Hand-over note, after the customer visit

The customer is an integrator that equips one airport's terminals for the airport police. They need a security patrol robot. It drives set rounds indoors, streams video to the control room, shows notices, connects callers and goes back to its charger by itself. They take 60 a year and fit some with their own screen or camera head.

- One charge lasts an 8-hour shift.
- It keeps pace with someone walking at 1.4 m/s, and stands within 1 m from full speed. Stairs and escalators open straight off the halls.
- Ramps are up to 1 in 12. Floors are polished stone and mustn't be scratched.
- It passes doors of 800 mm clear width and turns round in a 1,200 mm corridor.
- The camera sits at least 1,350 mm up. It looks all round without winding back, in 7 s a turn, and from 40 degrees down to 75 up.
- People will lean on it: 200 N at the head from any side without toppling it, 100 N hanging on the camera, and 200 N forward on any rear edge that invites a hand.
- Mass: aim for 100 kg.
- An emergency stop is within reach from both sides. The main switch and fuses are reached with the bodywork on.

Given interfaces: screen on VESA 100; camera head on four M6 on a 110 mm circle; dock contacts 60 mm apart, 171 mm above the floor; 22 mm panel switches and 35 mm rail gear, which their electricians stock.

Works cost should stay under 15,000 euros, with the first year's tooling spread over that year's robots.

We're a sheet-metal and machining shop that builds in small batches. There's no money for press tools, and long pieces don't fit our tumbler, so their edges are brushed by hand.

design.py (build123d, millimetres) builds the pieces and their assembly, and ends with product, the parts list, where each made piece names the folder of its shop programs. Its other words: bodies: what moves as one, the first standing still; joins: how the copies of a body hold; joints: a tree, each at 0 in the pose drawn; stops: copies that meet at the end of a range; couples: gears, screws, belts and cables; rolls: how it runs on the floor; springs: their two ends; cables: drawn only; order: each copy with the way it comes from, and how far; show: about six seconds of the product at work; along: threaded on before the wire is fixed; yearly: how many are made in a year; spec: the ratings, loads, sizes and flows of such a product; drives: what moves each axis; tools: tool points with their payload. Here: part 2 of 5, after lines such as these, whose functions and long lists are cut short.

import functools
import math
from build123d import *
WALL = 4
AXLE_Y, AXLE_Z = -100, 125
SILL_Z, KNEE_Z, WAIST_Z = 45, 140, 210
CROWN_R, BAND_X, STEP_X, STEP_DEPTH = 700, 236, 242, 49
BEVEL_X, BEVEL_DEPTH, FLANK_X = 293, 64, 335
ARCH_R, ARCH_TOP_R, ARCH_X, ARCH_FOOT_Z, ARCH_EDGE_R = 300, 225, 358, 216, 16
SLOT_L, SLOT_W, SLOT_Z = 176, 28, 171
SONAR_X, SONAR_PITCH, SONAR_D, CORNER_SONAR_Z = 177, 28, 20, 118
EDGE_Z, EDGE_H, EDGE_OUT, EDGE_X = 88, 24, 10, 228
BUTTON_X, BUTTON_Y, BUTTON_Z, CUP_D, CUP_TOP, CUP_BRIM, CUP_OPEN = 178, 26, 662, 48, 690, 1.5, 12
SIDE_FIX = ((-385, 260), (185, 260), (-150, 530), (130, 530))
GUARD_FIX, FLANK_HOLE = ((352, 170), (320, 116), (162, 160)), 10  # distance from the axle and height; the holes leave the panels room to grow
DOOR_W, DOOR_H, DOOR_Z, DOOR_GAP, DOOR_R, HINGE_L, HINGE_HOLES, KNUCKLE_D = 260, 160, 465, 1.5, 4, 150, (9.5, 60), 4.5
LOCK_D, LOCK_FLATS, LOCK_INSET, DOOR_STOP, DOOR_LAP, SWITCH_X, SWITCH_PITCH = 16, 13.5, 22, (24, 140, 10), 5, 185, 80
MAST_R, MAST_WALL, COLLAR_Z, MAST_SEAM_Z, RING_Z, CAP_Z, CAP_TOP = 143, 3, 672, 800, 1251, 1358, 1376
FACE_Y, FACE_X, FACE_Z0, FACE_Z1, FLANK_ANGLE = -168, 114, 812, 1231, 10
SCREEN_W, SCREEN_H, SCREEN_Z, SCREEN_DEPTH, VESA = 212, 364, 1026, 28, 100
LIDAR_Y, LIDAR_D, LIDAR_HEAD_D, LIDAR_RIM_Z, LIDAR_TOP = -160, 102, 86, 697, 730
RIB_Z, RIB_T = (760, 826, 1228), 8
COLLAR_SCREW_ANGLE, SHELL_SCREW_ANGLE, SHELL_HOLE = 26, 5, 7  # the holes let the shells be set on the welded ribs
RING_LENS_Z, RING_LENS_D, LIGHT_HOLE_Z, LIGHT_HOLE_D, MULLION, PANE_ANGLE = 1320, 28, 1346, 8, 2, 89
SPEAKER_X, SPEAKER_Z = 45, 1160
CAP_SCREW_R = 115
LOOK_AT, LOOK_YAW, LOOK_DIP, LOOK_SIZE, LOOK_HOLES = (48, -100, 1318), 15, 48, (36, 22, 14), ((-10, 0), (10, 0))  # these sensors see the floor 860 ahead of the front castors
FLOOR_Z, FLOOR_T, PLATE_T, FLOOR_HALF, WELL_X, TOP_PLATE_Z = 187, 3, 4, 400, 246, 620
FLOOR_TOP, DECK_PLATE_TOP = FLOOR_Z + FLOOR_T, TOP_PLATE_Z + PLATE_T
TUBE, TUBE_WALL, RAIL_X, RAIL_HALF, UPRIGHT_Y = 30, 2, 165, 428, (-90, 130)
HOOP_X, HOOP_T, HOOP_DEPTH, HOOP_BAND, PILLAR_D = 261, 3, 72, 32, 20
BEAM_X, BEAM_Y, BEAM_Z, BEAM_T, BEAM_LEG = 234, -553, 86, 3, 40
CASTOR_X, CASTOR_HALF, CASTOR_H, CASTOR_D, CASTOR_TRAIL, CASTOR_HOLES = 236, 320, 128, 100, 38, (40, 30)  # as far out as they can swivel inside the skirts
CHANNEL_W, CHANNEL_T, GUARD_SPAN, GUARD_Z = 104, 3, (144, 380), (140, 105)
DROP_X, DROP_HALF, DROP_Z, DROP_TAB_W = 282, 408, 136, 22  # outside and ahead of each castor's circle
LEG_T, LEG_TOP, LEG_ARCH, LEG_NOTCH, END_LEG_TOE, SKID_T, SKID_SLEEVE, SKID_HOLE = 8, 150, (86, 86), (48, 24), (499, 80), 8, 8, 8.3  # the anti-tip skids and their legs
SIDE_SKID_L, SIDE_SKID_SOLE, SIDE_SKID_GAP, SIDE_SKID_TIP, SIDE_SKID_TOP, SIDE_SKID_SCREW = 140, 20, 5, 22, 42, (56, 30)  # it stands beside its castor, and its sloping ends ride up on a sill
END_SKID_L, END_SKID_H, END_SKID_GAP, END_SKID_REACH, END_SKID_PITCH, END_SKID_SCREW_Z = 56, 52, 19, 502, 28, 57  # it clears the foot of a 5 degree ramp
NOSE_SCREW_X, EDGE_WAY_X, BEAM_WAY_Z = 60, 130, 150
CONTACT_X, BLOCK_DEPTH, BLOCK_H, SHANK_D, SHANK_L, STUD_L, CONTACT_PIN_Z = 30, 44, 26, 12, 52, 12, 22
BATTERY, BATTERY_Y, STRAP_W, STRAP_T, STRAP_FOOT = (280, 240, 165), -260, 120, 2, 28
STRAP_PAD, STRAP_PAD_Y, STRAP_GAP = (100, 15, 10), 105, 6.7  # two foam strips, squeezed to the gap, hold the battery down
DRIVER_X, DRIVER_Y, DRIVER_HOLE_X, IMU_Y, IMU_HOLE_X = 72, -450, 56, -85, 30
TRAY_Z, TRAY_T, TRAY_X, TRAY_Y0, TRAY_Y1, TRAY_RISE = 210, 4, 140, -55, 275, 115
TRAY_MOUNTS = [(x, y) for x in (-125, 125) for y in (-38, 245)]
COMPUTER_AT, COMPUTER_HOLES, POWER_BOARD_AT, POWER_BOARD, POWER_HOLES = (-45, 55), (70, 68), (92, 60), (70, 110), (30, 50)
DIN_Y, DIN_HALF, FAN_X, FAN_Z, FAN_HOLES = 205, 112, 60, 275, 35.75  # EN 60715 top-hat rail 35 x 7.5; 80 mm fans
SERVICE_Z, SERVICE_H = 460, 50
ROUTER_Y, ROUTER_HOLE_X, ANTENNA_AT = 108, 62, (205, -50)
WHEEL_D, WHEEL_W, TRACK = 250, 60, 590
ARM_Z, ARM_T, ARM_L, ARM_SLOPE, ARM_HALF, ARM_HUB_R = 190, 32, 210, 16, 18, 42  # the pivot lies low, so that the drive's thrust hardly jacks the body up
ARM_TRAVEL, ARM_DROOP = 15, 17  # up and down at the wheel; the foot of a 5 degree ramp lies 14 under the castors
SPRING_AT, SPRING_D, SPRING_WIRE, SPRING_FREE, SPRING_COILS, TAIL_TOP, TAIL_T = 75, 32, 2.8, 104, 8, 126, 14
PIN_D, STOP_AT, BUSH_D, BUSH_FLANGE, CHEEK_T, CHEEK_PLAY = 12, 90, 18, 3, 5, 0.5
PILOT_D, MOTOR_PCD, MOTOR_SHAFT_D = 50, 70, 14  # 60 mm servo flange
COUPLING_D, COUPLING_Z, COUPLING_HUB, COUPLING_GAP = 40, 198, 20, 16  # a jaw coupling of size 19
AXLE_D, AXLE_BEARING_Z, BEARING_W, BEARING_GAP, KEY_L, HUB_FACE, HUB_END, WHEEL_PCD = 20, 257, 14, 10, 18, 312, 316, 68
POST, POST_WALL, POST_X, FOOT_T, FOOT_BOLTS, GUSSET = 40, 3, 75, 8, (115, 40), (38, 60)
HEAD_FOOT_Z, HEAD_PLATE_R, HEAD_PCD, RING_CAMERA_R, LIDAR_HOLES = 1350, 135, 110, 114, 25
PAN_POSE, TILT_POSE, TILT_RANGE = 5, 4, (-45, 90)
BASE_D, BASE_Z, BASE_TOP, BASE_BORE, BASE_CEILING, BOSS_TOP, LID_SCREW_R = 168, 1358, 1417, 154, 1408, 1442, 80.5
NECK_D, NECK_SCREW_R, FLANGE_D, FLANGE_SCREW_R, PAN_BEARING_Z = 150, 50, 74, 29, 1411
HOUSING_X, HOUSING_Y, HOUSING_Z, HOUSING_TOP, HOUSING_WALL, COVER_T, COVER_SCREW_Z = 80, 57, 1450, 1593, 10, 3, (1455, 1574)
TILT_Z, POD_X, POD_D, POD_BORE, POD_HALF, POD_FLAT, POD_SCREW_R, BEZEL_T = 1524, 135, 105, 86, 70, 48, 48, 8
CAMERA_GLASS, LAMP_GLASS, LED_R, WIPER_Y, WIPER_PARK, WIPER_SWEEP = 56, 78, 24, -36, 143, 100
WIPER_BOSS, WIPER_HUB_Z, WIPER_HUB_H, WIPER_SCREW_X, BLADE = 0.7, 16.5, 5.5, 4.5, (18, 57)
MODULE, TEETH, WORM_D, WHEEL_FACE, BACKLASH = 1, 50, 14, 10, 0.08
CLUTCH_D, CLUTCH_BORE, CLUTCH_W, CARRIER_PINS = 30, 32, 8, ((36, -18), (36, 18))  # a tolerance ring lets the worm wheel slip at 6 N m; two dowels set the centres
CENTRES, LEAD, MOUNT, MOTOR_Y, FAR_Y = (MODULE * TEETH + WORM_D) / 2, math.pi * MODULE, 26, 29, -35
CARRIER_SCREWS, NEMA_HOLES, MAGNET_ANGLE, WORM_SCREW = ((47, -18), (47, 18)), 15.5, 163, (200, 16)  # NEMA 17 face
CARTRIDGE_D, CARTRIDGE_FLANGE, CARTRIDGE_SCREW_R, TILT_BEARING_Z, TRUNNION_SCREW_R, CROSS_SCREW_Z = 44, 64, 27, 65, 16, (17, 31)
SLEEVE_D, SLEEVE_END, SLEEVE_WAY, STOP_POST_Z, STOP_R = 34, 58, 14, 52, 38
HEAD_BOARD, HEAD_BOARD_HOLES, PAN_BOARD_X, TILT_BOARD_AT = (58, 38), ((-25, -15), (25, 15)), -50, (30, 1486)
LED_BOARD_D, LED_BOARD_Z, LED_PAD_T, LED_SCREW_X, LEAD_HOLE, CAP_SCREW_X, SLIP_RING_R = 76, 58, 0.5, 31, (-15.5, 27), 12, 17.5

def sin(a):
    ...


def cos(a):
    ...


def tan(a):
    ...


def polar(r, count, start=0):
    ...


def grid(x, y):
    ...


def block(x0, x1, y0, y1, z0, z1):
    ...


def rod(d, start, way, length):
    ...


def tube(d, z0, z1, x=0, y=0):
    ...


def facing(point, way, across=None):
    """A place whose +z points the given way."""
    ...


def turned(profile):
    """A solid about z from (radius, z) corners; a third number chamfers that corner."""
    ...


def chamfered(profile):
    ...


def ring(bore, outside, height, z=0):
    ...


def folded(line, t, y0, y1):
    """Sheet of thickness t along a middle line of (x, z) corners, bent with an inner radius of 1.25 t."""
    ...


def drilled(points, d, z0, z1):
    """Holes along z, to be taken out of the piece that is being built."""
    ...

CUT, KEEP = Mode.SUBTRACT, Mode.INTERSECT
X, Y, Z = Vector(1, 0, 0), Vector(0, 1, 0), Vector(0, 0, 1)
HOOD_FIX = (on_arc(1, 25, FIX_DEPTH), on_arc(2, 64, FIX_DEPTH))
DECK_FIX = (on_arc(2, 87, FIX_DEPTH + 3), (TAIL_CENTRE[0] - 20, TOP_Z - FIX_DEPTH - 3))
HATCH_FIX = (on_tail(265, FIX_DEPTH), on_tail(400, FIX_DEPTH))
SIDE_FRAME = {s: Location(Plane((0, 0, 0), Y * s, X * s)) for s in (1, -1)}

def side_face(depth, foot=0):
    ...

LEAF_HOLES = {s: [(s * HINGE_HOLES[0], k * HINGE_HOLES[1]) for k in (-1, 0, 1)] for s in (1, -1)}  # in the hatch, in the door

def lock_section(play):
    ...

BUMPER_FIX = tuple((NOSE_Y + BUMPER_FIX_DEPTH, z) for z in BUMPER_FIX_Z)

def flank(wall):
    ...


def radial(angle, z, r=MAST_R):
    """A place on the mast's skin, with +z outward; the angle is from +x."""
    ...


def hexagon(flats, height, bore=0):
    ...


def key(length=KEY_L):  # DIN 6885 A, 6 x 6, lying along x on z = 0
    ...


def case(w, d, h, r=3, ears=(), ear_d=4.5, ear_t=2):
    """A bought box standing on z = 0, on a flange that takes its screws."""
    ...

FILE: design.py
def tyre():
    with BuildPart() as part:
        add(ring(200, WHEEL_D, WHEEL_W, (TRACK - WHEEL_W) / 2))
        fillet([e for e in part.edges().filter_by(GeomType.CIRCLE) if e.radius > 110], 12)
    return part.part


def battery():
    with BuildPart() as pack:
        Box(*BATTERY, align=(Align.CENTER, Align.CENTER, Align.MIN))
        fillet(pack.edges().filter_by(Axis.X), 6)
        add(block(85, 125, 60, 100, BATTERY[2], BATTERY[2] + 16))  # keyed power socket
    return pack.part


def computer():
    with BuildPart() as unit:
        add(case(170, 120, 58, 4, grid(*COMPUTER_HOLES)))
        add([block(-76 + 12 * k, -68 + 12 * k, -61, 61, 46, 60) for k in range(13)], mode=CUT)  # cooling fins
    return unit.part


def din_rail():
    with BuildPart() as rail:
        add([block(-DIN_HALF, DIN_HALF, -13.5, 13.5, 0, 7.5), block(-DIN_HALF, DIN_HALF, -17.5, 17.5, 6.5, 7.5)])
        add([block(-DIN_HALF, DIN_HALF, -12.5, 12.5, 1, 8), *drilled([(8 - DIN_HALF, 0), (DIN_HALF - 8, 0)], 4.5, 0, 1)], mode=CUT)
    return rail.part


def din_unit(width, height):
    """A housing whose foot clips round the rail's lips."""
    with BuildPart() as unit:
        add([Pos(0, 0, 3) * case(width, 88, height - 25, 1.5), Pos(0, 0, height - 25) * case(width, 45, 25, 1.5)])
        add([block(-50, 50, -17.5, 17.5, 6.5, 7.5), block(-50, 50, -16, 16, 0, 7.5)], mode=CUT)
    return unit.part


def end_bracket():
    return block(-3, 3, -25, 25, 3.5, 35) - [block(-4, 4, -17.5, 17.5, 6.5, 7.5), block(-4, 4, -16, 16, 0, 7.5)]


def fan():
    with BuildPart() as unit:
        add(case(80, 80, 25, 4))
        add([ring(32, 76, 25), *drilled(grid(FAN_HOLES, FAN_HOLES), 4.5, 0, 25)], mode=CUT)
        for z in (0, 23):  # guards
            add([block(-39, 39, -2, 2, z, z + 2), block(-2, 2, -39, 39, z, z + 2), ring(44, 48, 2, z), ring(60, 64, 2, z)])
        add([Rot(0, 0, 360 * k / 7) * Pos(25, 0, 14) * Rot(35, 0, 0) * block(-11, 11, -10, 10, -0.6, 0.6) for k in range(7)])
    return unit.part


def depth_camera():
    with BuildPart() as unit:
        with BuildSketch():
            SlotOverall(SLOT_L - 8, SLOT_W - 4)
        extrude(amount=42)
        add(drilled([(x, 0) for x in (-62, -18, 0, 62)], 12, 40, 42) + drilled([(-NOSE_SCREW_X, 0), (NOSE_SCREW_X, 0)], 4, 0, 10), mode=CUT)
    return unit.part


def sonar_pair():
    with BuildPart() as unit:
        for x in (-SONAR_PITCH / 2, SONAR_PITCH / 2):
            add(Pos(x, 0, 0) * turned([(0, -9), (SONAR_D / 2, -9), (SONAR_D / 2, 1, 0.6), (7.5, 1), (7.5, -1), (0, -1)]))
        add(block(-25, 25, -11, 11, -15, -8))
        add(block(-5, 5, -3, 3, -15, -11), mode=CUT)  # keyed socket
    return unit.part


@functools.cache
def safety_edge():
    with BuildPart() as edge:
        with BuildSketch(Plane.YZ):
            with Locations((-CROWN_R, EDGE_Z)):
                RectangleRounded(2 * EDGE_OUT, EDGE_H, 8)
                Rectangle(EDGE_OUT, EDGE_H, align=(Align.MAX, Align.CENTER), mode=KEEP)
        revolve(axis=Axis.Z, revolution_arc=2 * math.degrees(math.asin(EDGE_X / CROWN_R)))
    return edge.part


def stop_body():
    return turned([(0, -13), (11, -13), (11, 0), (14.75, 0), (14.75, 11, 1), (9.15, 11), (9.15, 5), (0, 5)])


def stop_head():
    with BuildPart() as head:
        add(tube(40, 20, 39))
        fillet(head.edges().group_by(Axis.Z)[-1], 9.5)
        add(drilled(polar(22, 12), 6, 20, 28), mode=CUT)  # flutes under the dome, to twist it by
        add(tube(18, 10, 21))
        with BuildSketch(Plane.XY.offset(39)):
            for a in (0, 120, 240):
                SlotArc(CenterArc((0, 0), 7.6, a, 70), 1.4)
        extrude(amount=-0.7, mode=CUT)
    return head.part


def stop_contacts():
    return block(-14, 14, -14, 14, -19, -13) + block(-10, 10, -19, 19, -47, -19) - [block(x - 2.25, x + 2.25, y - 6, y + 6, -41, -36.5) for x, y in grid(5, 19)]


def key_switch():
    return turned([(0, -40), (10, -40), (10, -14), (11, -14), (11, 0), (14.5, 0), (14.5, 6, 1.5), (7, 6), (7, 9), (0, 9)]) - block(-1, 1, -5, 5, 3, 9)


def release_body():
    return turned([(0, -44), (10, -44), (10, -14), (11, -14), (11, 0), (14.5, 0), (14.5, 8, 1.5), (9.15, 8), (9.15, 0), (0, 0)])


def hinge_leaf(s):
    """A continuous hinge along y; s = 1 is the leaf that holds the pin."""
    knuckle = HINGE_L / 10
    with BuildPart() as leaf:
        add([block(min(0, 16 * s), max(0, 16 * s), -HINGE_L / 2, HINGE_L / 2, 0, 1), rod(KNUCKLE_D, (0, -HINGE_L / 2, KNUCKLE_D / 2), Y, HINGE_L)])
        add([block(-2.6, 2.6, k * knuckle - 0.1, (k + 1) * knuckle + 0.1, 0, KNUCKLE_D) for k in range(-5 + (s > 0), 5, 2)] + drilled(LEAF_HOLES[s], 3.4, 0, 1), mode=CUT)
        add(rod(2.3 if s > 0 else 2.36, (0, -HINGE_L / 2, KNUCKLE_D / 2), Y, HINGE_L), mode=Mode.ADD if s > 0 else CUT)
    return leaf.part


CAM_Z = -WALL - DOOR_STOP[2] - 0.9  # the cam's near side


def lock_barrel():
    return (lock_section(0) & tube(20, CAM_Z + 0.2, 0)) + turned([(0, 0), (9.5, 0), (9.5, 2, 0.8), (0, 2)]) - tube(11.1, -20, 3)


def lock_plug():
    return tube(11, CAM_Z, 2) - block(-1.1, 1.1, -3.4, 3.4, -10, 2)


def lock_cam():
    with BuildPart() as cam:
        with BuildSketch(Plane.XY.offset(CAM_Z)):
            with Locations((-11.75, 0)):
                SlotOverall(36.5, 13)
        extrude(amount=-2)
        add(Pos(0, 0, CAM_Z - 5) * hexagon(7, 3))
    return cam.part


def look_sensor():
    """It looks along +x."""
    length, height, width = LOOK_SIZE
    with BuildPart() as unit:
        Box(length, height, width)
        chamfer(unit.edges().filter_by(Axis.Z), 2)
        add(drilled(LOOK_HOLES, 3.2, -width, width) + [rod(7, (length / 2, y, 0), -X, 1) for y in (-4.5, 4.5)], mode=CUT)
    return unit.part


def harness_plug(w, d, h):
    """A keyed plug in its socket, standing on z = 0; its leads leave along y."""
    return case(w, d, h, 2) - (block(-w, w, -0.25, 0.25, 1, h) - block(1 - w / 2, w / 2 - 1, -1, 1, 0, h - 1))


def lidar_base():
    z = DECK_PLATE_TOP + FOOT_T
    return turned([(0, z), (LIDAR_D / 2, z), (LIDAR_D / 2, LIDAR_RIM_Z, 1), (LIDAR_HEAD_D / 2, LIDAR_RIM_Z), (LIDAR_HEAD_D / 2, LIDAR_TOP, 3), (0, LIDAR_TOP)]) - drilled(grid(LIDAR_HOLES, LIDAR_HOLES), 4, z, z + 10)


def screen_case():
    with BuildPart() as unit:
        with BuildSketch():
            RectangleRounded(SCREEN_W, SCREEN_H, 5)
        extrude(amount=-8)
        add(block(-95, 95, -168, 168, -SCREEN_DEPTH, -8))
        add([block(-94, 94, -162, 166, -2, 0), *drilled(grid(VESA / 2, VESA / 2), 4, -SCREEN_DEPTH, 10 - SCREEN_DEPTH)], mode=CUT)  # VESA 100
    return unit.part


def ring_camera():
    """Its top is screwed to the head plate; the lens looks along +x."""
    rise, reach = HEAD_FOOT_Z - FOOT_T - RING_LENS_Z, MAST_R - MAST_WALL - 1 - RING_CAMERA_R
    with BuildPart() as unit:
        add([block(-13, 13, -19, 19, -rise, rise), facing((13, 0, 0), X) * turned([(0, 0), (11, 0), (11, reach - 13), (8, reach - 13), (7, reach - 16), (0, reach - 14)])])
        add(drilled([(0, -12), (0, 12)], 3, rise - 8, rise), mode=CUT)
    return unit.part


def speaker():
    with BuildPart() as unit:
        add([turned([(0, 0), (22, 0), (22, 14), (32, 26), (32, 29), (29, 29), (10, 19), (0, 22)]), block(-7, 7, -44, 44, 0, 2)])
        add(drilled([(0, -38), (0, 38)], 4.5, 0, 2), mode=CUT)
    return unit.part


def stepper_case():
    with BuildPart() as motor:
        Box(42.3, 42.3, 25, align=(Align.CENTER, Align.CENTER, Align.MAX))
        chamfer(motor.edges().filter_by(Axis.Z), 4.5)
        add(tube(21.96, 0, 2))
        add([tube(5.2, -7, 2), *drilled(grid(NEMA_HOLES, NEMA_HOLES), 3, -4.5, 0)], mode=CUT)
    return motor.part


def stepper_shaft():
    return turned([(0, -6.8), (2.49, -6.8), (2.49, 24, 0.3), (0, 24)]) - block(2, 3, -3, 3, 9, 25)


def slip_ring_case():
    return turned([(0, -28), (11, -28), (11, -2.4), (22.25, -2.4), (22.25, 0), (4.1, 0), (4.1, -6), (0, -6)]) - drilled(polar(SLIP_RING_R, 3, 60), 3.4, -3, 0)


def zoom_camera():
    with BuildPart() as unit:
        add([block(-25, 25, -28, 28, -36, 40), turned([(0, 40), (24, 40), (24, 61), (21, 61), (20, 58), (0, 60)])])
        add([rod(3, (0, -28, z), Y, 6) for z in (-20, 20)], mode=CUT)
    return unit.part


def wiper_motor():
    return block(-6, 6, -5, 5, -25, 0) + tube(4, 0, WIPER_BOSS) - tube(3.1, -4, 1)


def wiper_shaft():
    return tube(3, -3.8, 23) - block(1, 2, -2, 2, 16, 24)


LEDS = [(0, 0), *polar(LED_R, 6, 30)]


def led_lenses():
    with BuildPart() as cluster:
        add(tube(LAMP_GLASS, -3, 0))
        for x, y in LEDS:
            add(Pos(x, y, 0) * turned([(3.5, -18), (5, -18), (11, -3), (0, -3), (0, -14), (3.5, -14)]))
            add(Pos(x, y, 0) * turned([(0, -1.5), (3.5, -3), (3.5, -1.5), (10.5, -1), (11, 0), (0, 0)]), mode=CUT)
    return cluster.part


# ---------------------------------------------------------------- chassis
PIVOT_Y, PIVOT_Z, SPRING_Y, ARM_MID = AXLE_Y - ARM_L * cos(ARM_SLOPE), AXLE_Z - ARM_L * sin(ARM_SLOPE), AXLE_Y + SPRING_AT, ARM_Z + ARM_T / 2
SWING, DROOP = (abs(math.degrees(math.asin(sin(ARM_SLOPE) + travel / ARM_L)) - ARM_SLOPE) for travel in (ARM_TRAVEL, -ARM_DROOP))
DROOP_STOP = Vector(STOP_AT, -ARM_HALF - PIN_D / 2).rotate(Axis.Z, ARM_SLOPE - DROOP) + (0, PIVOT_Z)
CHEEK_Z = (ARM_Z - BUSH_FLANGE - CHEEK_PLAY - CHEEK_T, ARM_Z + ARM_T + BUSH_FLANGE + CHEEK_PLAY)
CHEEK_HOLES = ((0, PIVOT_Z), (DROOP_STOP.X, DROOP_STOP.Y))  # reamed in line after welding
STRAP_HOLES = [(x, BATTERY_Y + y) for x, y in grid(STRAP_W / 2 - 15, BATTERY[1] / 2 + STRAP_FOOT - 10)]
DRIVER_HOLES = [(s * DRIVER_X + u, DRIVER_Y) for s in (1, -1) for u in (-DRIVER_HOLE_X, DRIVER_HOLE_X)]
IMU_HOLES = [(-IMU_HOLE_X, IMU_Y), (IMU_HOLE_X, IMU_Y)]
BUFFER_HOLES, FLOOR_TAPS = [(ARM_MID, SPRING_Y), (-ARM_MID, SPRING_Y)], {4: DRIVER_HOLES + IMU_HOLES}
FLOOR_WAYS = [(x, AXLE_Y + y) for x, y in grid(45, AXLE_Y - BEAM_Y - 16)]
FLOOR_WINDOWS = ((62.5, BATTERY_Y, 95, 180), (62.5, 100, 95, 300), (218, -410, 56, 160), (218, 168, 56, 244))  # middle, width and length, on each side


def plate(outline, t, holes=None):
    """Flat stock with its holes, which are listed by diameter or thread size."""
    with BuildPart() as part:
        extrude(outline, t)
        for d, points in (holes or {}).items():
            add(drilled(points, d, 0, t), mode=CUT)
    return part.part


def make_floor():
    with BuildSketch() as outline:
        with Locations((0, AXLE_Y)):
            Rectangle(2 * (HOOP_X - HOOP_T), 2 * FLOOR_HALF)
            RectangleRounded(2 * BEAM_X, 2 * (AXLE_Y - BEAM_Y), 7)
            with GridLocations(2 * WELL_X + 80, 0, 2, 1):
                RectangleRounded(80, WHEEL_D, 8, mode=CUT)  # wheel wells
        for x, y, width, length in FLOOR_WINDOWS:
            with Locations((x, y), (-x, y)):
                RectangleRounded(width, length, 8, mode=CUT)
        with Locations(*FLOOR_WAYS):
            SlotOverall(56, 18, mode=CUT)
    return plate(outline.sketch, FLOOR_T, {**FLOOR_TAPS, 6.6: STRAP_HOLES + TRAY_MOUNTS + BUFFER_HOLES})


def box_tube(size, wall, length):
    with BuildPart() as part:
        with BuildSketch():
            RectangleRounded(size, size, 2 * wall)
            RectangleRounded(size - 2 * wall, size - 2 * wall, wall, mode=CUT)
        extrude(amount=length)
    return part.part


RAIL_L, CROSS_L, UPRIGHT_L = 2 * RAIL_HALF, 2 * RAIL_X - TUBE, TOP_PLATE_Z - FLOOR_TOP - TUBE


def make_rail():
    return box_tube(TUBE, TUBE_WALL, RAIL_L)


def make_cross_tube():
    return box_tube(TUBE, TUBE_WALL, CROSS_L)


def make_upright():
    return box_tube(TUBE, TUBE_WALL, UPRIGHT_L)


TOP_TAPS = {4: [(-ROUTER_HOLE_X, ROUTER_Y), (ROUTER_HOLE_X, ROUTER_Y)]}


def make_top_plate():
    with BuildSketch() as outline:
        with Locations((0, sum(UPRIGHT_Y) / 2)):
            Rectangle(2 * (HOOP_X - HOOP_T), UPRIGHT_Y[1] - UPRIGHT_Y[0] + TUBE + 10)
        RectangleRounded(90, 110, 15, mode=CUT)  # the mast's harness
        with Locations((BUTTON_X + 10, BUTTON_Y + 15), (-BUTTON_X - 10, BUTTON_Y + 15)):
            RectangleRounded(84, 120, 15, mode=CUT)
    return plate(outline.sketch, PLATE_T, {**TOP_TAPS, 9: grid(*FOOT_BOLTS)})


HOOP_HOLES = [*HOOD_FIX, *DECK_FIX, *HATCH_FIX]


def make_hoop():
    """A side frame in (y, z): a band under the shells, a wheel arch, and spokes."""
    foot, (a, b, c, d) = WAIST_Z + 22, SIDE_FIX
    with BuildSketch() as outline:
        add(side_face(HOOP_DEPTH))
        add(side_face(HOOP_DEPTH + HOOP_BAND), mode=CUT)
        Rectangle(2000, 2 * foot, mode=CUT)
        with Locations((AXLE_Y, foot + 26)):
            Rectangle(2 * FLOOR_HALF - 30, 40)
        for e in (1, -1):
            with Locations((AXLE_Y + e * (FLOOR_HALF - 125), FLOOR_Z)):
                Rectangle(250, 73, align=(Align.CENTER, Align.MIN))
            with Locations((AXLE_Y + e * (FLOOR_HALF - 125), 222)):
                RectangleRounded(170, 36, 10, mode=CUT)
        for y, _ in (c, d):
            with Locations((y, 270)):
                Rectangle(44, 345, align=(Align.CENTER, Align.MIN))
        with Locations((AXLE_Y, AXLE_Z)):
            Circle(WHEEL_D / 2 + ARM_TRAVEL + 6, mode=CUT)
        with Locations((AXLE_Y, 284)):
            Rectangle(300, 26)
    return plate(outline.sketch, HOOP_T, {5.5: HOOP_HOLES, 9: SIDE_FIX})


CHANNEL_LINE = [(s * (CHANNEL_W - CHANNEL_T) / 2, z) for s, z in ((-1, FLOOR_Z - CASTOR_H), (-1, CHANNEL_T / 2), (1, CHANNEL_T / 2), (1, FLOOR_Z - CASTOR_H))]
CHANNEL_BOLTS = [(v, s * CASTOR_X + u) for s in (1, -1) for u, v in grid(*CASTOR_HOLES)]
CHANNEL_HALF = FLANK_X - WALL - CHANNEL_T


def make_castor_channel():
    with BuildPart() as channel:
        add(folded(CHANNEL_LINE, CHANNEL_T, -CHANNEL_HALF, CHANNEL_HALF))
        add(drilled(CHANNEL_BOLTS, 9, 0, CHANNEL_T), mode=CUT)
        with BuildSketch(Plane.YZ):
            with Locations((0, 33)):
                with GridLocations(105, 0, 6, 1):
                    SlotOverall(75, 24)
        extrude(amount=CHANNEL_W, both=True, mode=CUT)
        with BuildSketch():
            with GridLocations(0, 160, 1, 2):
                RectangleRounded(56, 136, 15)
        extrude(amount=CHANNEL_T, mode=CUT)
    return channel.part


def make_skirt_guard():
    """Welded across the end of a castor channel, it backs the skirt at a corner; x is the distance from the axle."""
    (near, far), (high, low) = GUARD_SPAN, GUARD_Z
    with BuildSketch() as outline:
        Polygon((far, low), (far, FLOOR_Z), (near, FLOOR_Z), (near, high), (CASTOR_HALF - CHANNEL_W / 2, low), align=None)
        fillet(outline.vertices(), 6)
        with Locations((CASTOR_HALF - 10, 158)):
            SlotOverall(60, 36, mode=CUT)
    return plate(outline.sketch, CHANNEL_T, {5.5: GUARD_FIX})


# Six anti-tip skids on steel legs catch the body at its outline when it is shoved; x is the distance from the axle
SIDE_SKID_HOLES = [(CASTOR_HALF + e * SIDE_SKID_SCREW[0], SIDE_SKID_SCREW[1]) for e in (-1, 1)]
END_LEG_HOLES = [(END_SKID_REACH - END_SKID_L / 2 + k * END_SKID_PITCH, END_SKID_SCREW_Z) for k in (-1.5, -0.5, 0.5)]
END_SKID_HOLES = END_LEG_HOLES[1:]  # at the nose the skid sits one hole further in


def make_side_skid_leg():
    """Welded under the end of a castor channel and along the skirt guard; it straddles the castor's circle."""
    near, wall, heel, toe = GUARD_SPAN[0], CASTOR_HALF - CHANNEL_W / 2, CASTOR_HALF - SIDE_SKID_L / 2, CASTOR_HALF + SIDE_SKID_L / 2
    with BuildSketch() as outline:
        Polygon((toe, SIDE_SKID_TIP), (toe, CASTOR_H), (wall, CASTOR_H), (wall, LEG_TOP), (near, LEG_TOP), (near, SILL_Z), (heel - SILL_Z + SIDE_SKID_TIP, SILL_Z), (heel, SIDE_SKID_TIP), align=None)
        fillet(outline.vertices(), 5)
        with Locations((CASTOR_HALF, 0)):
            RectangleRounded(*LEG_ARCH, 15, align=(Align.CENTER, Align.MIN), mode=CUT)
        with Locations((GUARD_FIX[1][0], CASTOR_H)):
            SlotOverall(*LEG_NOTCH, rotation=90, mode=CUT)  # room for the guard's weld nut
    return plate(outline.sketch, LEG_T, {5: SIDE_SKID_HOLES})


SIDE_SKID_T, SKID_SEAT_D = ARCH_X - CHANNEL_HALF, 17  # it reaches out as far as the wheel arches, and its screws are sunk


def make_side_skid():
    half = [(SIDE_SKID_SOLE / 2, SIDE_SKID_GAP), (SIDE_SKID_L / 2, SIDE_SKID_TIP), (SIDE_SKID_L / 2, SIDE_SKID_TOP)]
    with BuildSketch() as outline:
        Polygon(*[(CASTOR_HALF + e * x, z) for e in (1, -1) for x, z in half[::e]], align=None)
        fillet(outline.vertices(), 5)
    with BuildPart() as skid:
        add(plate(outline.sketch, SIDE_SKID_T, {SKID_HOLE: SIDE_SKID_HOLES}))
        add(drilled(SIDE_SKID_HOLES, SKID_SEAT_D, SKID_T, SIDE_SKID_T), mode=CUT)
    return skid.part


def make_end_skid_leg():
    """A keel under the floor, from the castor channel to the bumper beam; its toe reaches out under the beam."""
    wall, beam, heel = CASTOR_HALF + CHANNEL_W / 2, AXLE_Y - BEAM_Y - BEAM_T, END_SKID_REACH - END_SKID_L - END_SKID_PITCH
    toe, instep = END_LEG_TOE
    with BuildSketch() as outline:
        Polygon((wall, FLOOR_Z), (wall, CASTOR_H), (heel, SILL_Z), (toe, SILL_Z), (toe, instep), (beam, instep), (beam, FLOOR_Z), align=None)
        fillet(outline.vertices(), 5)
    return plate(outline.sketch, LEG_T, {5: END_LEG_HOLES})


def make_end_skid():
    with BuildSketch() as outline:
        with Locations((END_SKID_REACH, END_SKID_GAP)):
            RectangleRounded(END_SKID_L, END_SKID_H, 4, align=(Align.MAX, Align.MIN))
    return plate(outline.sketch, SKID_T, {SKID_HOLE: END_SKID_HOLES})


def make_sensor_tab():
    with BuildSketch() as outline:
        Circle(DROP_TAB_W / 2)
        Rectangle(DROP_TAB_W, DROP_HALF - CASTOR_HALF - CHANNEL_W / 2, align=(Align.CENTER, Align.MIN))
    return plate(outline.sketch, CHANNEL_T, {12.5: [(0, 0)]})


PILLAR_L = FLANK_X - WALL - HOOP_X
PILLAR, PILLAR_RELIEF, TOMMY_Z = [(0, -12), (4, -12, 0.8), (4, 0), (PILLAR_D / 2, 0), (PILLAR_D / 2, PILLAR_L, 0.5), (0, PILLAR_L)], (6.2, -2.5, 2.5), 40


def make_pillar():
    d, z, width = PILLAR_RELIEF
    with BuildPart() as pillar:
        add(turned(PILLAR))
        add([ring(d, 8.01, width, z), tube(5, PILLAR_L - 14, PILLAR_L), rod(6, (-PILLAR_D, 0, TOMMY_Z), X, 2 * PILLAR_D)], mode=CUT)
    return pillar.part


SERVICE_TAPS = {4: [(s * (DIN_HALF - 8), 0) for s in (1, -1)]}

def make_service_plate():
    """Across the rear uprights, it holds the main switch and the fuses behind the service door."""
    with BuildSketch() as outline:
        RectangleRounded(2 * RAIL_X + TUBE - 10, SERVICE_H, 5)
        SlotOverall(170, 18, mode=CUT)
    return plate(outline.sketch, FLOOR_T, SERVICE_TAPS)


BEAM_LINE = [(s * (BEAM_X - BEAM_T / 2), z) for s, z in ((-1, BEAM_LEG), (-1, BEAM_T / 2), (1, BEAM_T / 2), (1, BEAM_LEG))]
BEAM_HOLES = [(Vector(s * BEAM_X, z, y - BEAM_Y), -X * s) for s in (1, -1) for y, z in BUMPER_FIX]
BEAM_WAYS = [(s * x, z) for x, z in ((CONTACT_X, SLOT_Z), (EDGE_WAY_X, BEAM_WAY_Z)) for s in (1, -1)]


def make_bumper_beam():
    with BuildPart() as beam:
        add(folded(BEAM_LINE, BEAM_T, BEAM_Z, FLOOR_Z))
        add(drilled([(NOSE_SCREW_X, SLOT_Z), (-NOSE_SCREW_X, SLOT_Z)], 4.5, 0, BEAM_T) + drilled(BEAM_WAYS, 16, 0, BEAM_T), mode=CUT)
        with BuildSketch():
            with Locations((0, 122)):
                SlotOverall(200, 40)
        extrude(amount=BEAM_T, mode=CUT)
        add([rod(5.5, at, way, BEAM_T) for at, way in BEAM_HOLES], mode=CUT)
    return beam.part


def make_pivot_cheek():
    front, back = -18, DROOP_STOP.X + 16
    with BuildSketch() as outline:
        Polygon((front, FLOOR_Z), (front, PIVOT_Z - 18), (back, DROOP_STOP.Y - 16), (back, FLOOR_Z), align=None)
        fillet(outline.vertices().sort_by(Axis.Y)[:2], 14)
        with Locations(((front + back) / 2, (FLOOR_Z + PIVOT_Z) / 2 - 4)):
            RectangleRounded(back - front - 56, FLOOR_Z - PIVOT_Z - 44, 20, mode=CUT)
    return plate(outline.sketch, CHEEK_T, {PIN_D: CHEEK_HOLES})


STRAP_H = BATTERY[2] + STRAP_GAP
STRAP_LINE = [(s * x, z) for s in (-1, 1) for x, z in ((BATTERY[1] / 2 + STRAP_FOOT + 4, STRAP_T / 2), (BATTERY[1] / 2 + 1.2, STRAP_T / 2), (BATTERY[1] / 2 + 1.2, STRAP_H + STRAP_T / 2))[::-s]]


def make_battery_strap():
    with BuildPart() as strap:
        add(folded(STRAP_LINE, STRAP_T, -STRAP_W / 2, STRAP_W / 2))
        add(drilled([(y - BATTERY_Y, x) for x, y in STRAP_HOLES], 6.6, 0, STRAP_T), mode=CUT)
        with BuildSketch(Plane.XY.offset(STRAP_H)):
            RectangleRounded(BATTERY[1] - 50, STRAP_W - 50, 15)
        extrude(amount=STRAP_T, mode=CUT)
        with BuildSketch(Plane.YZ):
            with Locations((0, STRAP_H / 2)):
                RectangleRounded(STRAP_W - 50, BATTERY[2] - 50, 15)
        extrude(amount=BATTERY[1], both=True, mode=CUT)
    return strap.part


# The tray's x runs to the robot's rear, its y to the left
TRAY_LINE = [(TRAY_Y0, TRAY_T / 2), (TRAY_Y1 - TRAY_T / 2, TRAY_T / 2), (TRAY_Y1 - TRAY_T / 2, TRAY_RISE)]
COMPUTER_SCREWS = [(COMPUTER_AT[0] + x, COMPUTER_AT[1] + y) for x, y in grid(*COMPUTER_HOLES)]
BOARD_POSTS = [(POWER_BOARD_AT[0] + x, POWER_BOARD_AT[1] + y) for x, y in grid(*POWER_HOLES)]
RAIL_SCREWS = [(s * (DIN_HALF - 8), DIN_Y) for s in (1, -1)]
FAN_SCREWS = [(s * FAN_X + x, FAN_Z + z) for s in (1, -1) for x, z in grid(FAN_HOLES, FAN_HOLES)]
TRAY_TAPS = [*((d, Vector(y, -x, TRAY_T), -Z) for d, points in ((4, COMPUTER_SCREWS + RAIL_SCREWS), (3, BOARD_POSTS)) for x, y in points), *((4, Vector(TRAY_Y1, -x, z - TRAY_Z), -X) for x, z in FAN_SCREWS)]


def make_tray():
    with BuildPart() as tray:
        add(folded(TRAY_LINE, TRAY_T, -TRAY_X, TRAY_X))
        add(drilled([(y, -x) for x, y in TRAY_MOUNTS], 6.6, 0, TRAY_T) + [rod(d, at, way, TRAY_T) for d, at, way in TRAY_TAPS], mode=CUT)
        add([rod(76, (TRAY_Y1, s * FAN_X, FAN_Z - TRAY_Z), -X, TRAY_T) for s in (1, -1)], mode=CUT)
    return tray.part


def make_contact_block():
    with BuildPart() as insulator:
        Box(SLOT_L - 30, BLOCK_H, BLOCK_DEPTH, align=(Align.CENTER, Align.CENTER, Align.MIN))
        for s in (1, -1):
            add([tube(SHANK_D, 0, BLOCK_DEPTH, s * CONTACT_X), rod(3, (s * CONTACT_X, -BLOCK_H, CONTACT_PIN_Z), Y, 2 * BLOCK_H), tube(4, 0, 12, s * NOSE_SCREW_X)], mode=CUT)
    return insulator.part


# The shank reaches through the beam, and the lead's lug is clamped on its shoulder, metal to metal; a cross pin holds it in the block
CONTACT = [(0, -SHANK_L - STUD_L), (3, -SHANK_L - STUD_L, 0.6), (3, -SHANK_L), (SHANK_D / 2 - 0.03, -SHANK_L, 0.3), (SHANK_D / 2 - 0.03, 0), (10, 0), (10, 8, 1.5), (0, 8)]


def make_charge_contact():
    with BuildPart() as contact:
        add(turned(CONTACT))
        add(rod(3, (0, -SHANK_D, CONTACT_PIN_Z - BLOCK_DEPTH), Y, 2 * SHANK_D), mode=CUT)
    return contact.part


# ---------------------------------------------------------------- drive unit
LEVEL = Rot(0, 0, -ARM_SLOPE)  # the robot's level in the arm's own frame
SPRING_SEAT, ARM_SCREWS = LEVEL * facing((SPRING_AT, TAIL_TOP - AXLE_Z, ARM_T / 2), Y), polar(MOTOR_PCD / 2, 4, 45 - ARM_SLOPE)


def arm_outline():
    with BuildSketch() as outline:
        Circle(ARM_HUB_R)
        with Locations((-ARM_L / 2, 0)):
            SlotCenterToCenter(ARM_L, 2 * ARM_HALF)
        with Locations(LEVEL * Pos(0, TAIL_TOP - AXLE_Z)):
            RectangleRounded(SPRING_AT + 17, TAIL_T, 2, align=(Align.MIN, Align.MAX))
        fillet([v for v in outline.vertices() if abs(math.hypot(v.X, v.Y) - ARM_HUB_R) < 0.01 and abs(v.Y) > 1], 10)
    return outline.sketch


def make_swing_arm():
    with BuildPart() as arm:
        extrude(arm_outline(), ARM_T)
        add([tube(PILOT_D, 0, ARM_T), tube(BUSH_D, 0, ARM_T, -ARM_L), *drilled(ARM_SCREWS, 5.5, 0, ARM_T), SPRING_SEAT * tube(6, -TAIL_T, 0)], mode=CUT)
    return arm.part


# Turned profiles run from the inside of the lower end round the outside and back down the bore
FACE_Z, CLIP_Z, HOUSING_BORE = ARM_Z + ARM_T, AXLE_BEARING_Z + 2 * BEARING_W + BEARING_GAP, COUPLING_D + 2
AXLE_HOUSING = [(HOUSING_BORE / 2, FACE_Z - 4, 0.5), (PILOT_D / 2 - 0.02, FACE_Z - 4, 0.5), (PILOT_D / 2 - 0.02, FACE_Z), (ARM_HUB_R, FACE_Z), (ARM_HUB_R, FACE_Z + 8), (29, FACE_Z + 8), (29, CLIP_Z + 5, 1),
                (23.5, CLIP_Z + 5, 0.5), (23.5, AXLE_BEARING_Z), (HOUSING_BORE / 2, AXLE_BEARING_Z)]  # 47 H7 for two 6204
AXLE_GROOVE = (49.5, CLIP_Z, 1.85)


def make_axle_housing():
    d, z, width = AXLE_GROOVE
    with BuildPart() as housing:
        add(turned(AXLE_HOUSING))
        add([tube(d, z, z + width), *drilled(polar(MOTOR_PCD / 2, 4, 45), 5.5, FACE_Z, FACE_Z + 8)], mode=CUT)
    return housing.part


AXLE_START, AXLE_END, AXLE_RELIEF = COUPLING_Z + COUPLING_HUB + COUPLING_GAP, HUB_END + 10.5, (15.4, HUB_END - 1, 2)
COLLAR_FACE = AXLE_START + COUPLING_HUB
AXLE_KEY_Z = (COLLAR_FACE - KEY_L / 2 - 1, CLIP_Z + KEY_L / 2 + 0.5)  # for the coupling and for the hub
AXLE = [(0, AXLE_START), (AXLE_D / 2 - 0.01, AXLE_START, 0.5), (AXLE_D / 2 - 0.01, COLLAR_FACE), (14, COLLAR_FACE), (14, AXLE_BEARING_Z), (AXLE_D / 2 + 0.005, AXLE_BEARING_Z), (AXLE_D / 2 + 0.005, CLIP_Z - 1),
        (AXLE_D / 2 - 0.01, CLIP_Z), (AXLE_D / 2 - 0.01, HUB_END - 1, 0.5), (8.5, HUB_END - 1), (8.5, AXLE_END, 0.6), (0, AXLE_END)]  # k5 under the bearings, g6 under the hubs


def key_seat(z):
    """A key's place, 3.5 deep in the +x side of a 20 shaft."""
    return facing((AXLE_D / 2 - 3.5, 0, z), X, Z)


def make_axle():
    d, z, width = AXLE_RELIEF
    with BuildPart() as axle:
        add(turned(AXLE))
        add([ring(d, 17.01, width, z), key_seat(AXLE_KEY_Z[0] - KEY_L / 2) * key(2 * KEY_L), key_seat(AXLE_KEY_Z[1]) * key()], mode=CUT)
    return axle.part


# Two spacers of one length hold the bearings apart, so that they take the tyre's tilting moment between them
INNER_SPACER, OUTER_SPACER = ([(bore / 2, 0), (outside / 2, 0), (outside / 2, BEARING_GAP), (bore / 2, BEARING_GAP)] for bore, outside in ((AXLE_D + 0.2, 27), (41, 46.8)))


def make_inner_spacer():
    return turned(INNER_SPACER)


def make_outer_spacer():
    return turned(OUTER_SPACER)


HUB = [(AXLE_D / 2, CLIP_Z, 0.4), (14, CLIP_Z), (14, HUB_FACE - 10), (45, HUB_FACE - 10, 0.5), (45, HUB_FACE, 0.5), (20, HUB_FACE), (20, HUB_END, 1), (AXLE_D / 2, HUB_END)]
KEYWAY = 12.8  # DIN 6885, 6 x 6 on a 20 shaft


def make_wheel_hub():
    with BuildPart() as hub:
        add(turned(HUB))
        add([block(0, KEYWAY, -3, 3, CLIP_Z, HUB_END), *drilled(polar(WHEEL_PCD / 2, 4, 45), 8, HUB_FACE - 10, HUB_FACE)], mode=CUT)
    return hub.part


PIN_GRIP = CHEEK_Z[1] + CHEEK_T - CHEEK_Z[0] + CHEEK_PLAY
PIN, PIN_GROOVE = [(0, -PIN_GRIP - 4), (PIN_D / 2 - 0.02, -PIN_GRIP - 4, 1), (PIN_D / 2 - 0.02, 0), (9, 0), (9, 4, 0.5), (0, 4)], (9, -PIN_GRIP - 1.15, 1.15)


def make_pivot_pin():
    d, z, width = PIN_GROOVE
    with BuildPart() as pin:
        add(turned(PIN))
        add(ring(d, PIN_D, width, z), mode=CUT)
    return pin.part


SPRING_L = FLOOR_Z - TAIL_TOP


def make_arm_spring():
    return ring(SPRING_D - 2 * SPRING_WIRE, SPRING_D, SPRING_L)


# ---------------------------------------------------------------- mast frame
POST_Z = DECK_PLATE_TOP + FOOT_T
POST_L = HEAD_FOOT_Z - FOOT_T - POST_Z
RIB_ANGLES = [e * a for e in (1, -1) for b in (SHELL_SCREW_ANGLE, COLLAR_SCREW_ANGLE) for a in (b, 180 - b)]
RIB_R = MAST_R - MAST_WALL - 0.05


def make_mast_post():
    return box_tube(POST, POST_WALL, POST_L)


def make_mast_foot():
    with BuildSketch() as outline:
        RectangleRounded(2 * FOOT_BOLTS[0] + 30, 140, 12)
        with Locations((0, LIDAR_Y / 2 - 5)):
            SlotCenterToCenter(-LIDAR_Y - 10, LIDAR_D - 6, rotation=90)
        RectangleRounded(84, 100, 15, mode=CUT)
        with Locations(*grid(*FOOT_BOLTS)):
            Circle(4.5, mode=CUT)
    with BuildPart() as foot:
        extrude(outline.sketch, FOOT_T)
        add(drilled([(x, LIDAR_Y + y) for x, y in grid(LIDAR_HOLES, LIDAR_HOLES)], 4.5, 0, FOOT_T), mode=CUT)
    return foot.part


def make_gusset():
    with BuildSketch() as outline:
        Polygon((0, 0), (GUSSET[0], 0), (GUSSET[0], 6), (6, GUSSET[1]), (0, GUSSET[1]), align=None)
    return plate(outline.sketch, PLATE_T)


def make_mast_rib():
    with BuildSketch() as window:
        Circle(RIB_R - 17)
        with Locations((0, -62)):
            Rectangle(300, 300, align=(Align.CENTER, Align.MIN), mode=KEEP)
        with Locations((POST_X + 50, 0), (-POST_X - 50, 0)):
            RectangleRounded(154, POST + 20, 4, mode=CUT)
    with BuildSketch() as outline:
        Circle(RIB_R)
        with Locations((0, -75)):
            Rectangle(300, 300, align=(Align.CENTER, Align.MIN), mode=KEEP)
        add(window.sketch, mode=CUT)
        with Locations((POST_X, 0), (-POST_X, 0)):
            RectangleRounded(POST + 0.4, POST + 0.4, 2 * POST_WALL, mode=CUT)
    with BuildPart() as rib:
        extrude(outline.sketch, RIB_T)
        add([radial(a, RIB_T / 2, RIB_R) * tube(4, -11, 1) for a in RIB_ANGLES], mode=CUT)
    return rib.part


BRACKET_Y = FACE_Y + SCREEN_DEPTH
BRACKET_LINE = [(s * POST_X, z) for s, z in ((-1, -POST / 2 - BRACKET_Y), (-1, PLATE_T / 2), (1, PLATE_T / 2), (1, -POST / 2 - BRACKET_Y))]


def make_screen_bracket():
    with BuildPart() as bracket:
        add(folded(BRACKET_LINE, PLATE_T, -VESA / 2 - 15, VESA / 2 + 15))
        add([tube(70, 0, PLATE_T), *drilled(grid(VESA / 2, VESA / 2), 4.5, 0, PLATE_T)], mode=CUT)
    return bracket.part


SPEAKER_TAPS = {4: grid(SPEAKER_X - 8, 38)}


def make_speaker_plate():
    with BuildSketch() as outline:
        RectangleRounded(2 * POST_X + 10, 96, 6)
    return plate(outline.sketch, PLATE_T, SPEAKER_TAPS)


LOOK_TAPS = {3: [(x * cos(LOOK_DIP), -x * sin(LOOK_DIP)) for x, _ in LOOK_HOLES]}


def make_look_tab():
    """Welded under the head plate, it aims a look-ahead sensor."""
    with BuildSketch() as outline:
        with Locations((0, HEAD_FOOT_Z - FOOT_T - LOOK_AT[2])):
            Rectangle(28, 39, align=(Align.CENTER, Align.MAX))
        fillet(outline.vertices().group_by(Axis.Y)[0], 5)
    return plate(outline.sketch, PLATE_T, LOOK_TAPS)


RING_CAMERA_SCREWS = [(RING_CAMERA_R * cos(a) - v * sin(a), RING_CAMERA_R * sin(a) + v * cos(a)) for a in (0, 90, 180, 270) for v in (-12, 12)]
HEAD_PLATE_HOLES = {6.6: polar(HEAD_PCD / 2, 4, 45), 3.4: RING_CAMERA_SCREWS, 4: polar(CAP_SCREW_R, 4, 45)}


def make_head_plate():
    with BuildSketch() as outline:
        Circle(HEAD_PLATE_R)
        Circle(30, mode=CUT)
        with PolarLocations(84, 2, 90):
            SlotOverall(70, 24, rotation=90, mode=CUT)
    return plate(outline.sketch, FOOT_T, HEAD_PLATE_HOLES)


# ---------------------------------------------------------------- head
PAN_CLIP_Z, PAN_PLANE, TILT_PLANE = PAN_BEARING_Z + 20, BASE_CEILING - MOUNT, HOUSING_X - HOUSING_WALL - MOUNT
BASE = [(BASE_BORE / 2, BASE_Z, 0.5), (BASE_D / 2, BASE_Z), (BASE_D / 2, BASE_TOP, 3), (35, BASE_TOP), (35, BOSS_TOP, 1), (27.5, BOSS_TOP, 0.5), (27.5, PAN_BEARING_Z), (25.5, PAN_BEARING_Z),
        (25.5, BASE_CEILING), (BASE_BORE / 2, BASE_CEILING)]  # 55 H7 for two 6907
BASE_GROOVE, LID_SCREWS = (58, PAN_CLIP_Z, 2.15), polar(LID_SCREW_R, 4)


def make_head_base():
    d, z, width = BASE_GROOVE
    with BuildPart() as base:
        add(turned(BASE))
        add([tube(d, z, z + width), *drilled(CARRIER_SCREWS, 4.5, BASE_CEILING, BASE_TOP), *drilled(CARRIER_PINS, 2.98, BASE_CEILING, BASE_TOP), *drilled(LID_SCREWS, 3, BASE_Z, BASE_Z + 10)], mode=CUT)
    return base.part


LID = [(6, HEAD_FOOT_Z), (BASE_D / 2, HEAD_FOOT_Z, 0.5), (BASE_D / 2, BASE_Z), (BASE_BORE / 2 - 0.05, BASE_Z), (BASE_BORE / 2 - 0.05, BASE_Z + 2, 0.5), (6, BASE_Z + 2)]
PAN_BOARD_POSTS = [(PAN_BOARD_X - v, u) for u, v in HEAD_BOARD_HOLES]
LID_TAPS, LID_WAY = {6: polar(HEAD_PCD / 2, 4, 45), 3: polar(SLIP_RING_R, 3, 60) + PAN_BOARD_POSTS}, (-7, -27)


def countersunk(points, top, way, d=3):
    return [facing((x, y, top), Z * way) * turned([(0, -20), (d / 2 + 0.2, -20), (d / 2 + 0.2, 0.2 - 0.62 * d), (1.12 * d, 0), (0, 0)]) for x, y in points]


def make_base_lid():
    with BuildPart() as lid:
        add(turned(LID))
        for d, points in LID_TAPS.items():
            add(drilled(points, d, HEAD_FOOT_Z, BASE_Z + 2), mode=CUT)
        add([tube(9, HEAD_FOOT_Z, BASE_Z + 2, *LID_WAY), *countersunk(LID_SCREWS, HEAD_FOOT_Z, -1)], mode=CUT)
    return lid.part


HUB_FOOT = -WHEEL_FACE / 2 - 0.1  # the gear's hub is clamped, and its wheel is not
SHAFT_FOOT, HUB_TOP = PAN_PLANE - 18.5, PAN_PLANE + WHEEL_FACE / 2 + 10
PAN_SHAFT = [(5.5, SHAFT_FOOT), (8.5, SHAFT_FOOT, 0.6), (8.5, PAN_PLANE - 7), (9.99, PAN_PLANE - 7, 0.4), (9.99, HUB_TOP + 1), (17.5, HUB_TOP + 1, 1), (17.5, PAN_CLIP_Z), (20, PAN_CLIP_Z, 0.8), (20, BOSS_TOP + 1),
             (FLANGE_D / 2 - 0.05, BOSS_TOP + 1), (FLANGE_D / 2 - 0.05, HOUSING_Z), (9.98, HOUSING_Z), (9.98, HOUSING_Z + 4, 0.5), (5.5, HOUSING_Z + 4)]
PAN_RELIEF, PAN_KEY_Z, FLANGE_SCREWS, NECK_SCREWS = (15.4, PAN_PLANE - 9, 2), PAN_PLANE + 5, polar(FLANGE_SCREW_R, 4, 45), polar(NECK_SCREW_R, 4, 45)


def make_pan_shaft():
    d, z, width = PAN_RELIEF
    with BuildPart() as shaft:
        add(turned(PAN_SHAFT))
        add([ring(d, 17.01, width, z), key_seat(PAN_KEY_Z) * key(), *drilled(FLANGE_SCREWS, 4.5, BOSS_TOP, HOUSING_Z), *drilled(FLANGE_SCREWS, 8, BOSS_TOP, HOUSING_Z - 2.6)], mode=CUT)
    return shaft.part


SPACER = [(17.55, HUB_TOP), (20.5, HUB_TOP), (20.5, PAN_BEARING_Z), (17.55, PAN_BEARING_Z, 0.5)]


def make_pan_spacer():
    return turned(SPACER)


NECK = [(NECK_D / 2 - 4, BASE_TOP + 1), (NECK_D / 2, BASE_TOP + 1), (NECK_D / 2, HOUSING_Z, 1), (FLANGE_D / 2, HOUSING_Z, 0.4), (FLANGE_D / 2, HOUSING_Z - 4), (NECK_D / 2 - 4, HOUSING_Z - 4)]


def make_neck():
    with BuildPart() as neck:
        add(turned(NECK))
        add(drilled(NECK_SCREWS, 4.5, HOUSING_Z - 4, HOUSING_Z), mode=CUT)
    return neck.part


def housing_room():
    """The centre housing's room from the front, as (x, z); a lug under the roof takes the covers' upper screws."""
    with BuildSketch() as room:
        with Locations((0, (HOUSING_Z + HOUSING_TOP) / 2)):
            Rectangle(2 * (HOUSING_X - HOUSING_WALL), HOUSING_TOP - HOUSING_Z - 2 * HOUSING_WALL)
        with Locations((0, COVER_SCREW_Z[1] + 10)):
            SlotCenterToCenter(20, 10, rotation=90, mode=CUT)
        fillet([v for v in room.vertices() if v.Y > HOUSING_TOP - HOUSING_WALL - 0.1 or abs(v.X) > 20], 8.5)
    return room.sketch


STOP_MARGIN = 3 + math.degrees(math.asin(6 / STOP_R))  # the sleeve's pin meets them 3 degrees past the controller's range
STOP_PINS = [(-STOP_R * cos(a), TILT_Z + STOP_R * sin(a)) for a in (TILT_RANGE[0] - STOP_MARGIN, TILT_RANGE[1] + STOP_MARGIN)]
CARTRIDGE_SCREWS = polar(CARTRIDGE_SCREW_R, 4, 45)
HOUSING_CHAMFER = 4


def make_head_housing():
    inner = HOUSING_X - HOUSING_WALL
    with BuildPart() as housing:
        add(block(-HOUSING_X, HOUSING_X, -HOUSING_Y, HOUSING_Y, HOUSING_Z, HOUSING_TOP))
        chamfer(housing.edges().filter_by(Axis.Y).group_by(Axis.Z)[0], HOUSING_CHAMFER)
        chamfer(housing.edges().filter_by(Axis.X).group_by(Axis.Z)[-1], HOUSING_CHAMFER)
        extrude(Plane.XZ * housing_room(), HOUSING_Y, both=True, mode=CUT)
        add([tube(20, HOUSING_Z, HOUSING_Z + HOUSING_WALL), *drilled(FLANGE_SCREWS + NECK_SCREWS, 4, HOUSING_Z, HOUSING_Z + HOUSING_WALL)], mode=CUT)
        for s in (1, -1):
            side = Pos(0, 0, TILT_Z) * SIDE_FRAME[s]
            add([side * hole for hole in (tube(CARTRIDGE_D, inner, HOUSING_X), tube(CARTRIDGE_FLANGE + 0.4, HOUSING_X - 4, HOUSING_X), *drilled(CARTRIDGE_SCREWS, 3, inner, HOUSING_X))], mode=CUT)
            add([rod(3, (0, s * HOUSING_Y, z), -Y * s, 9) for z in COVER_SCREW_Z], mode=CUT)
        for y, z in CARRIER_SCREWS:
            add([rod(4.5, (-HOUSING_X, y, TILT_Z + z), X, HOUSING_WALL), rod(8, (-HOUSING_X, y, TILT_Z + z), X, 4.4)], mode=CUT)
        add([rod(5.98, (inner, y, z), X, HOUSING_WALL) for y, z in STOP_PINS] + [rod(2.98, (-HOUSING_X, y, TILT_Z + z), X, HOUSING_WALL) for y, z in CARRIER_PINS], mode=CUT)
    return housing.part


TILT_BOARD_POSTS = [(-TILT_BOARD_AT[0] - u, TILT_BOARD_AT[1] + v) for u, v in HEAD_BOARD_HOLES]


def cover_outline():
    with BuildSketch() as outline:
        with Locations((0, (HOUSING_Z + HOUSING_TOP - HOUSING_CHAMFER) / 2)):
            Rectangle(2 * HOUSING_X, HOUSING_TOP - HOUSING_Z - HOUSING_CHAMFER)
        chamfer(outline.vertices().group_by(Axis.Y)[0], HOUSING_CHAMFER)
        with Locations(*[(0, z) for z in COVER_SCREW_Z]):
            Circle(1.7, mode=CUT)
    return outline.sketch


def make_head_cover_front():
    return plate(cover_outline(), COVER_T)


def make_head_cover_rear():
    return plate(cover_outline(), COVER_T, {3: TILT_BOARD_POSTS})


# One worm drive serves pan and tilt: z is the wheel's axis, and the worm lies along y at x = CENTRES
HELIX = math.degrees(math.atan(LEAD / (math.pi * WORM_D)))
GEAR_TIP, GEAR_ROOT, WORM_ROOT = MODULE * (TEETH / 2 + 1), MODULE * (TEETH / 2 - 1.25), WORM_D / 2 - 1.25 * MODULE
WHEEL_BLANK = [(CLUTCH_BORE / 2, -WHEEL_FACE / 2), (GEAR_TIP, -WHEEL_FACE / 2), (GEAR_TIP, WHEEL_FACE / 2), (CLUTCH_BORE / 2, WHEEL_FACE / 2, 0.5)]
LAND_Z = CLUTCH_W - WHEEL_FACE / 2  # beside the tolerance ring, a land centres the wheel
GEAR_HUB = [(10, HUB_FOOT), (CLUTCH_D / 2, HUB_FOOT, 0.3), (CLUTCH_D / 2, LAND_Z), (CLUTCH_BORE / 2 - 0.015, LAND_Z, 0.3), (CLUTCH_BORE / 2 - 0.015, WHEEL_FACE / 2), (20, WHEEL_FACE / 2),
            (20, WHEEL_FACE / 2 + 10, 0.5), (10, WHEEL_FACE / 2 + 10, 0.4)]
HUB_MID, WHEEL_LEAD = WHEEL_FACE / 2 + 5, math.pi * MODULE * TEETH / tan(HELIX)


def gear_outline():
    pitch = MODULE * TEETH / 2

    def flank(r):
        a, b = math.acos(min(pitch * cos(20) / r, 1)), math.radians(20)
        return math.degrees((LEAD / 2 - BACKLASH) / (2 * pitch) + math.tan(b) - b - math.tan(a) + a)

    edges, radii = [], (GEAR_ROOT, pitch, GEAR_TIP)
    for k in range(TEETH):
        up, down, then = ([(r * cos(360 * j / TEETH + s * flank(r)), r * sin(360 * j / TEETH + s * flank(r))) for r in radii] for j, s in ((k, -1), (k, 1), (k + 1, -1)))
        edges += [Edge.make_three_point_arc(*up), Edge.make_line(up[-1], down[-1]), Edge.make_three_point_arc(*down[::-1]), Edge.make_line(down[0], then[0])]
    return Wire(edges)


@functools.cache
def make_worm_wheel():  # hobbed straight through, without a throat, and run in grease
    twist = math.degrees(WHEEL_FACE / 2 * tan(HELIX) / (MODULE * TEETH / 2))
    with BuildPart() as wheel:
        add(Solid.make_loft([Pos(0, 0, s * WHEEL_FACE / 2) * Rot(0, 0, s * twist) * gear_outline() for s in (-1, 1)], True))
        add(turned([(0, -WHEEL_FACE / 2), WHEEL_BLANK[0], *chamfered(WHEEL_BLANK)[:-3:-1], (0, WHEEL_FACE / 2)]), mode=CUT)
    return wheel.part


def make_gear_hub():
    """It carries the magnet, so the zero stays true after the wheel has slipped."""
    with BuildPart() as hub:
        add(turned(GEAR_HUB))
        add([block(0, KEYWAY, -3, 3, -WHEEL_FACE, 2 * WHEEL_FACE), rod(4, (10, 0, HUB_MID), X, 11), radial(MAGNET_ANGLE, HUB_MID, 20) * tube(4.1, -2.2, 1)], mode=CUT)
    return hub.part


WORM_HALF, WORM_END, WORM_SOCKET, WORM_BEVEL = 9, MOTOR_Y - 6, 19, 2.5  # the thread runs out on a 45 degree bevel at each end
THRUST_Y, FAR_WALL = FAR_Y + 2, 9  # a 608, clamped on both rings, takes the worm's thrust both ways
WORM_RELIEF = (4.4, THRUST_Y - 1.4, 1.6)
WORM = [(0, THRUST_Y - 10), (3, THRUST_Y - 10, 0.6), (3, THRUST_Y + 0.2), (3.995, THRUST_Y + 0.2, 0.3), (3.995, FAR_Y + FAR_WALL), (WORM_ROOT - 0.25, FAR_Y + FAR_WALL), (WORM_ROOT - 0.25, -WORM_HALF),
        (WORM_D / 2 + MODULE, WORM_BEVEL - WORM_HALF), (WORM_D / 2 + MODULE, WORM_HALF - WORM_BEVEL), (WORM_ROOT - 0.25, WORM_HALF), (WORM_ROOT - 0.25, WORM_END, 0.3), (0, WORM_END)]
WORM_GAP = LEAD / 2 - 2.5 * MODULE * tan(20)


@functools.cache
def make_worm():
    reach = 2.6 * MODULE
    with BuildPart() as groove:
        with BuildSketch(Plane.XZ):
            Polygon((WORM_ROOT, -WORM_GAP / 2), (WORM_ROOT + reach, -WORM_GAP / 2 - reach * tan(20)), (WORM_ROOT + reach, WORM_GAP / 2 + reach * tan(20)), (WORM_ROOT, WORM_GAP / 2), align=None)
        sweep(path=Edge.make_helix(LEAD, LEAD, WORM_ROOT), is_frenet=True)
    with BuildPart() as worm:
        add(Rot(0, 0, 90) * turned(WORM))
        for k in range(-4, 4):
            add(Pos(0, 0, k * LEAD) * groove.part, mode=CUT)
        add([ring(WORM_RELIEF[0], 6.01, WORM_RELIEF[2], WORM_RELIEF[1]), tube(5, WORM_END - WORM_SOCKET, WORM_END), radial(*WORM_SCREW, 0) * tube(3, 0, 6)], mode=CUT)
    return worm.part


CARRIER_X, CARRIER_WALL, CARRIER_LOW, CARRIER_PLATE = (11, 23, 54), 5, -21, 6
PIN_SLOT_L, PIN_SLOT_W = 4.5, 3.02  # the second dowel stands in a slot that points at the first, so both set the centres and their distance is free
MOTOR_HOLES, RETAINER_SCREWS = [(CENTRES + x, z) for x, z in grid(NEMA_HOLES, NEMA_HOLES)], [(CENTRES, s * NEMA_HOLES) for s in (1, -1)]
FAR_HOLES = {4.5: MOTOR_HOLES, 3.4: RETAINER_SCREWS}  # the first let a driver through to the motor's screws
